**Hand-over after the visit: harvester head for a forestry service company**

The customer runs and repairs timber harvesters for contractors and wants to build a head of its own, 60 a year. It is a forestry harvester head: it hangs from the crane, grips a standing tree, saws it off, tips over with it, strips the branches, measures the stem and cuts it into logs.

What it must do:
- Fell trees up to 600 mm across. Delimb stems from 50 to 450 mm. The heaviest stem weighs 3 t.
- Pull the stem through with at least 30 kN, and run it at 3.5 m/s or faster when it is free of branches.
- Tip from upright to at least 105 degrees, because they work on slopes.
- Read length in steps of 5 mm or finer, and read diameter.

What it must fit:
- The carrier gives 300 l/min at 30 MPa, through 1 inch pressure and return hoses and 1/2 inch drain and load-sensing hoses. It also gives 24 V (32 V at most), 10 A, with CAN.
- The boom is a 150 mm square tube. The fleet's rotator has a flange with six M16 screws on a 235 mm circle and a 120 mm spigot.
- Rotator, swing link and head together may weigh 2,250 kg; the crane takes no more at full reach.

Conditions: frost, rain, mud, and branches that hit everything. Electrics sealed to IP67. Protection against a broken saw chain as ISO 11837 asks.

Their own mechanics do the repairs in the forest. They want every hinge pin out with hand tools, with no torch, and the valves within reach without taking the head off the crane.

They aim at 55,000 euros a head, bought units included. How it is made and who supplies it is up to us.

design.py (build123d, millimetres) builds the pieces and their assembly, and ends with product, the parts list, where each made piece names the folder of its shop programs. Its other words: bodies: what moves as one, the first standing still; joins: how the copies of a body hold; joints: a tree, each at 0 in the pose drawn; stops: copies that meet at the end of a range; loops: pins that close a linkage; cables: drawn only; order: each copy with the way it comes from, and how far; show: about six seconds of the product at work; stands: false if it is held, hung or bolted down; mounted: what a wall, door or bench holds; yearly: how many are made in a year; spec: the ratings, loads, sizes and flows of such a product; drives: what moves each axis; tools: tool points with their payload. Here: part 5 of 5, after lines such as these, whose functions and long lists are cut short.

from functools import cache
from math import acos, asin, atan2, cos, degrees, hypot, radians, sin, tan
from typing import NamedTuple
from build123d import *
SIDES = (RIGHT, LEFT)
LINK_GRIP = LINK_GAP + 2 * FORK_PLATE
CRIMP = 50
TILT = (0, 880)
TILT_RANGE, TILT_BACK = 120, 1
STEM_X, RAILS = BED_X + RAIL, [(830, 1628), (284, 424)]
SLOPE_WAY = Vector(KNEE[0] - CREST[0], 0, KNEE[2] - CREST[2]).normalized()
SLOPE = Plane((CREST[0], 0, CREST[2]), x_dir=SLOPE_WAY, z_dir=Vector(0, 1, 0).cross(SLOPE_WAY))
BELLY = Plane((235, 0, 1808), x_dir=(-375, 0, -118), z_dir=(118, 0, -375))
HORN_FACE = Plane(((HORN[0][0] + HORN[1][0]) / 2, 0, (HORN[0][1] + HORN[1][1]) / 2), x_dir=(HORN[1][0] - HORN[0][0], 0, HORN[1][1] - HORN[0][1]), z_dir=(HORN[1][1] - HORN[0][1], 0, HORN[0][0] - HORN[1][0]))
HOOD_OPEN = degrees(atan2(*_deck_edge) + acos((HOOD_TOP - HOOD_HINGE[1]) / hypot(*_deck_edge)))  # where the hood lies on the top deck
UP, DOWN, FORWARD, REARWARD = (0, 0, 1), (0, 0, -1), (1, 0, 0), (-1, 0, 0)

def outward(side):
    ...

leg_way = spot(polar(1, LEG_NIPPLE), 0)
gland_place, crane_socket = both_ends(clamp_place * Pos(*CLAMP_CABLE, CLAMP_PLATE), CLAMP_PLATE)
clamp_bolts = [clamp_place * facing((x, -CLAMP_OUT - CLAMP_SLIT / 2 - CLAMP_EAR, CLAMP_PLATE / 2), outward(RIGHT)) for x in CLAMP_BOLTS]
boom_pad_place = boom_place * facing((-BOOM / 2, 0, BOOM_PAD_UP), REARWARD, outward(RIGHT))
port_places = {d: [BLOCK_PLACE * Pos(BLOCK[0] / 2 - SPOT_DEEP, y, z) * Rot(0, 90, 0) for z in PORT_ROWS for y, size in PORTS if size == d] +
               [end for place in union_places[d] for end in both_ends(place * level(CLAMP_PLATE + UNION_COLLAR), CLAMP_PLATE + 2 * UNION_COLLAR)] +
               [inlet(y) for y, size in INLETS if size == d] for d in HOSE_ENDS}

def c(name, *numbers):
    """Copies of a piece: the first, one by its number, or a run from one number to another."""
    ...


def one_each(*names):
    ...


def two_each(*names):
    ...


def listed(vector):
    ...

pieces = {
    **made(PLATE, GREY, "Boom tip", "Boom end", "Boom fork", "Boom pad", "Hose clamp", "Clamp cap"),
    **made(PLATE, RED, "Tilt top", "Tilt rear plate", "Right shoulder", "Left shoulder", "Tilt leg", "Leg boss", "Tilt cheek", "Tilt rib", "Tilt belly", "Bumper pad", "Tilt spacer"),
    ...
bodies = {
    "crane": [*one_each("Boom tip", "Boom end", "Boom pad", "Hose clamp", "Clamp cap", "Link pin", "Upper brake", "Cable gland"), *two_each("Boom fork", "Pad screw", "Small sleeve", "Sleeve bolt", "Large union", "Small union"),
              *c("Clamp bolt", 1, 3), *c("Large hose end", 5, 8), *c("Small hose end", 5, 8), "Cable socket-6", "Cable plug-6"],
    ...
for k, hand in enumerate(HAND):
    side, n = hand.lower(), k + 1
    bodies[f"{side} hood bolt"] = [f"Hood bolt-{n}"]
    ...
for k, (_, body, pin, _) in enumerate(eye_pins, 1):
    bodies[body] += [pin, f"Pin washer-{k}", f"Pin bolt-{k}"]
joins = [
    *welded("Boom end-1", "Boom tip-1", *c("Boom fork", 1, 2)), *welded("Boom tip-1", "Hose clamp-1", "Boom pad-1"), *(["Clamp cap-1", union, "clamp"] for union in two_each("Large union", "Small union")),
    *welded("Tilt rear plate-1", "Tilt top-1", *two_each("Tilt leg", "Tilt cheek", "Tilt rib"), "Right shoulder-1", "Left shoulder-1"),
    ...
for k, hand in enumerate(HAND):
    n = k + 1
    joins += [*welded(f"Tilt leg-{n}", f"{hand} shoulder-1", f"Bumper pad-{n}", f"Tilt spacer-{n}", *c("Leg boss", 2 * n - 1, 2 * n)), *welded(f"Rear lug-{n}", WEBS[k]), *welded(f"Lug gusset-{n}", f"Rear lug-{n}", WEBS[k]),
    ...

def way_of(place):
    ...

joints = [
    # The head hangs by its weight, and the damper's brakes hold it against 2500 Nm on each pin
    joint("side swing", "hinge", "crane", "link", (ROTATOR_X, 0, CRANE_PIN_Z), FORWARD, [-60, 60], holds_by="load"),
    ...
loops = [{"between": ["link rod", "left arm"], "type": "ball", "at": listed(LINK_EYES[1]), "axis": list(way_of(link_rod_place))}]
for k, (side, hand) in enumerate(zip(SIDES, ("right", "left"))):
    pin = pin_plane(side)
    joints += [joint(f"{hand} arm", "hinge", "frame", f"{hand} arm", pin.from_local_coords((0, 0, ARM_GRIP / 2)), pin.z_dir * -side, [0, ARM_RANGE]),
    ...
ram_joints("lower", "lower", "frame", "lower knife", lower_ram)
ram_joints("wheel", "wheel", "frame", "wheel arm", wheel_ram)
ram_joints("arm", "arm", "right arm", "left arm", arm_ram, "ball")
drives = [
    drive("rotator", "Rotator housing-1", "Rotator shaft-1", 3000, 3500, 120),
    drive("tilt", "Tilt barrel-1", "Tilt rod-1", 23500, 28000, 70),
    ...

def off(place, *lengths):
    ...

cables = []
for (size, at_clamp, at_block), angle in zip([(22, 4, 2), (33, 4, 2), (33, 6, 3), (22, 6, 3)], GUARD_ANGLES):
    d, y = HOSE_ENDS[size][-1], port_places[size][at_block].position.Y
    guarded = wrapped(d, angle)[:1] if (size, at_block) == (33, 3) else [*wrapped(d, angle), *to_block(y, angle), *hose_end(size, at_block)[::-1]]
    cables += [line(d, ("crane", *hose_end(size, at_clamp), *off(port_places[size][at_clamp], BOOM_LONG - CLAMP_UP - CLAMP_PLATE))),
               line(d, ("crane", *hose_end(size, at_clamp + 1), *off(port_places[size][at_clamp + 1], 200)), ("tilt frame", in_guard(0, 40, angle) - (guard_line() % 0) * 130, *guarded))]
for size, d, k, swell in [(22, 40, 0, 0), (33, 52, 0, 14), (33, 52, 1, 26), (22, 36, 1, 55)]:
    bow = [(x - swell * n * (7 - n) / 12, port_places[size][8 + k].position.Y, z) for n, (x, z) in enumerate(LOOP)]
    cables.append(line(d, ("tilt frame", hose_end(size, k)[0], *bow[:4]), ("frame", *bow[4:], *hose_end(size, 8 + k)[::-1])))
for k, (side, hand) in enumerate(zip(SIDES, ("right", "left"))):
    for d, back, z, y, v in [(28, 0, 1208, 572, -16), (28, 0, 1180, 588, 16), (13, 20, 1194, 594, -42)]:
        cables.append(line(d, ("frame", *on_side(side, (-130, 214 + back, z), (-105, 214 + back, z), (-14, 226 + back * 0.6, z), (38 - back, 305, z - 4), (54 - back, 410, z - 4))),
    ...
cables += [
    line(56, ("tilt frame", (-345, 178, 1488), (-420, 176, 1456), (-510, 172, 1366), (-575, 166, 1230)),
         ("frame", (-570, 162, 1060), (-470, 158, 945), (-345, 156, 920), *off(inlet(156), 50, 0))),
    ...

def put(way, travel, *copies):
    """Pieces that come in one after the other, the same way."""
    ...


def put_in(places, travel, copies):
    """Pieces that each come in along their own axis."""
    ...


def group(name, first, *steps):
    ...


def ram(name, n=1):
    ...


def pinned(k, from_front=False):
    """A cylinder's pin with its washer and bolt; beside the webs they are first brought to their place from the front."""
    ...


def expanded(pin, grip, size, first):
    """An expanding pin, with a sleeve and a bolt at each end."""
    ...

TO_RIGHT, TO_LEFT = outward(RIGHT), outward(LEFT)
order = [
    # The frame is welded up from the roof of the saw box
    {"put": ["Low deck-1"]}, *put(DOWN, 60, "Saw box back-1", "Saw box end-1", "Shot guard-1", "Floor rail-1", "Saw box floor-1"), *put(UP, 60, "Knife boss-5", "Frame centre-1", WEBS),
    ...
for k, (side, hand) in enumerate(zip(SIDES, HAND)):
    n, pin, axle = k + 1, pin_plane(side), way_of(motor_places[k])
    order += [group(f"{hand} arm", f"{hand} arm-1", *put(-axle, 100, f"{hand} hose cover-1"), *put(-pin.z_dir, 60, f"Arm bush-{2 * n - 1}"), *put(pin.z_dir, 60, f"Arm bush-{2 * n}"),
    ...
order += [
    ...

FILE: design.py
    # Tilt frame and its cylinders
    group("tilt frame", "Tilt rear plate-1", *put(FORWARD, 200, c("Tilt rib", 1, 2), c("Tilt cheek", 1, 2), c("Tilt leg", 1, 2), c("Tilt spacer", 1, 2)), *put(BELLY.z_dir, 60, "Tilt belly-1"),
          *put(TO_RIGHT, 20, ["Leg boss-1", "Leg boss-4"]), *put(TO_LEFT, 20, ["Leg boss-2", "Leg boss-3"]),
          *put((0, -1, 1), 60, "Right shoulder-1"), *put((0, 1, 1), 60, "Left shoulder-1"), *put(UP, 60, "Tilt top-1"), *put(HORN_FACE.z_dir, 30, c("Bumper pad", 1, 2), c("Bumper", 1, 2)),
          *put(TO_RIGHT, 60, "Tilt bush-1"), *put(TO_LEFT, 60, "Tilt bush-2"), *put(leg_way, 20, c("Grease nipple", 6, 7)),
          *(step for n, side in enumerate(SIDES, 1) for step in put(outward(side), 60, f"Lock strap-{n}", c("Lock bolt", 2 * n - 1, 2 * n))),
          *put(SLOPE.z_dir, 150, c("Blanking bolt", 1, 4), "Hose block-1", c("Block screw", 1, 2), c("Gallery plug", 1, 4)),
          *put(SLOPE_WAY, 30, c("Large hose end", 1, 2), c("Small hose end", 1, 2)), *put(FORWARD, 200, ram("Tilt", 1), ram("Tilt", 2)), *pinned(8), *pinned(9)),
    *put(REARWARD, 600, "@tilt frame"),
    *(step for n, side in enumerate(SIDES, 1) for step in put(outward(side), 210, f"Tilt pin-{n}", f"Large sleeve-{4 + n}", f"Tilt washer-{n}", f"Tilt bolt-{n}", f"Fork pin-{1 + n}", f"Fork screw-{1 + n}")),

    # Rotator, link and crane
    *put(UP, 60, ["Rotator housing-1", "Rotator shaft-1"], c("Rotator screw", 1, 6)),
    *put(UP, 170, one_each("Swing link", "Upper brake", "Lower brake")), *expanded("Link pin-2", LINK_GRIP, "Small", 3),
    group("crane", "Boom end-1", *put(DOWN, 30, c("Boom fork", 1, 2)), *put(UP, 30, "Boom tip-1"), *put(way_of(boom_pad_place), 30, "Boom pad-1", c("Pad screw", 1, 2)),
          *put(way_of(clamp_bolts[0]), 40, "Hose clamp-1", two_each("Large union", "Small union"), "Clamp cap-1", c("Clamp bolt", 1, 3)),
          *(step for size, name in ((33, "Large"), (22, "Small")) for step in put_in(port_places[size][4:], 30, c(f"{name} hose end", 5, 8))),
          *put(way_of(gland_place), 30, "Cable gland-1"), *put(way_of(crane_socket), 30, "Cable socket-6", "Cable plug-6")),
    *put(UP, 300, "@crane"), *expanded("Link pin-1", LINK_GRIP, "Small", 1),

    # The hose is crimped first; its end swivels, and is screwed into the block
    group("guarded hose", "Pressure hose-1", {"put": ["Hose guard-1"], "along": "Pressure hose-1"}, *put(-SLOPE_WAY, CRIMP + 5, "Large hose end-4")),
    {"put": ["@guarded hose"], "path": [listed(SLOPE_WAY * 25), [-300, -100, 0]]}, *put(SLOPE_WAY, 30, "Large hose end-3", c("Small hose end", 3, 4)),
]

product = {
    "name": "Forestry harvester head",
    "yearly": 60,
    "pieces": pieces, "bodies": bodies, "joins": joins, "joints": joints, "loops": loops, "drives": drives, "cables": cables, "order": order,
    "stops": [{"joint": "tilt", "at": TILT_RANGE, "between": ["Bumper-1", "Tilt stop-1"]}, {"joint": "hood", "at": HOOD_OPEN, "between": ["Hood back-1", "Top deck-1"]}],
    "tools": [{"on": "Frame centre-1", "at": listed((STEM_X + 250, 0, TILT[1])), "payload_kg": 3000}],  # the heaviest stem that it is meant for
    "show": [{"move": {"rotator": -20}, "seconds": 0.5},
             {"move": {"side swing": 0, "rotator": -25, "tilt": 1, "right arm": 46, "right knife": 49, "left knife": 49, "lower knife": 44, "wheel arm": 8}, "seconds": 0.8},
             {"move": {"saw bar": 85, "sprocket": 360}, "seconds": 0.6},
             {"move": {"side swing": 0, "rotator": -35, "tilt": 90, "saw bar": 0}, "seconds": 1.2},
             {"move": {"right roller": 270, "left roller": 270, "measuring wheel": 640, "right arm": 50, "right knife": 54, "left knife": 54, "lower knife": 50}, "seconds": 1, "steady": True},
             {"move": {"saw bar": 85, "sprocket": 720}, "seconds": 0.6},
             {"move": {"side swing": 0, "rotator": 0, "tilt": 0, "saw bar": 0, "right arm": 0, "right knife": 0, "left knife": 0, "lower knife": 0, "wheel arm": 0}, "seconds": 1.2}],
    "stands": False, "mounted": ["Boom tip-1"],
    # 1750 kg for the head, and an estimate of 140 kg for rotator, link and boom tip
    "spec": {"grams": 1890000, "volts": 24, "ip": 67,
             "flows": [{"of": "oil", "bar": 300, "in": listed(*off(port_places[33][3], 20)), "out": listed(*off(port_places[33][1], 20)), "bore": 18}]},
}
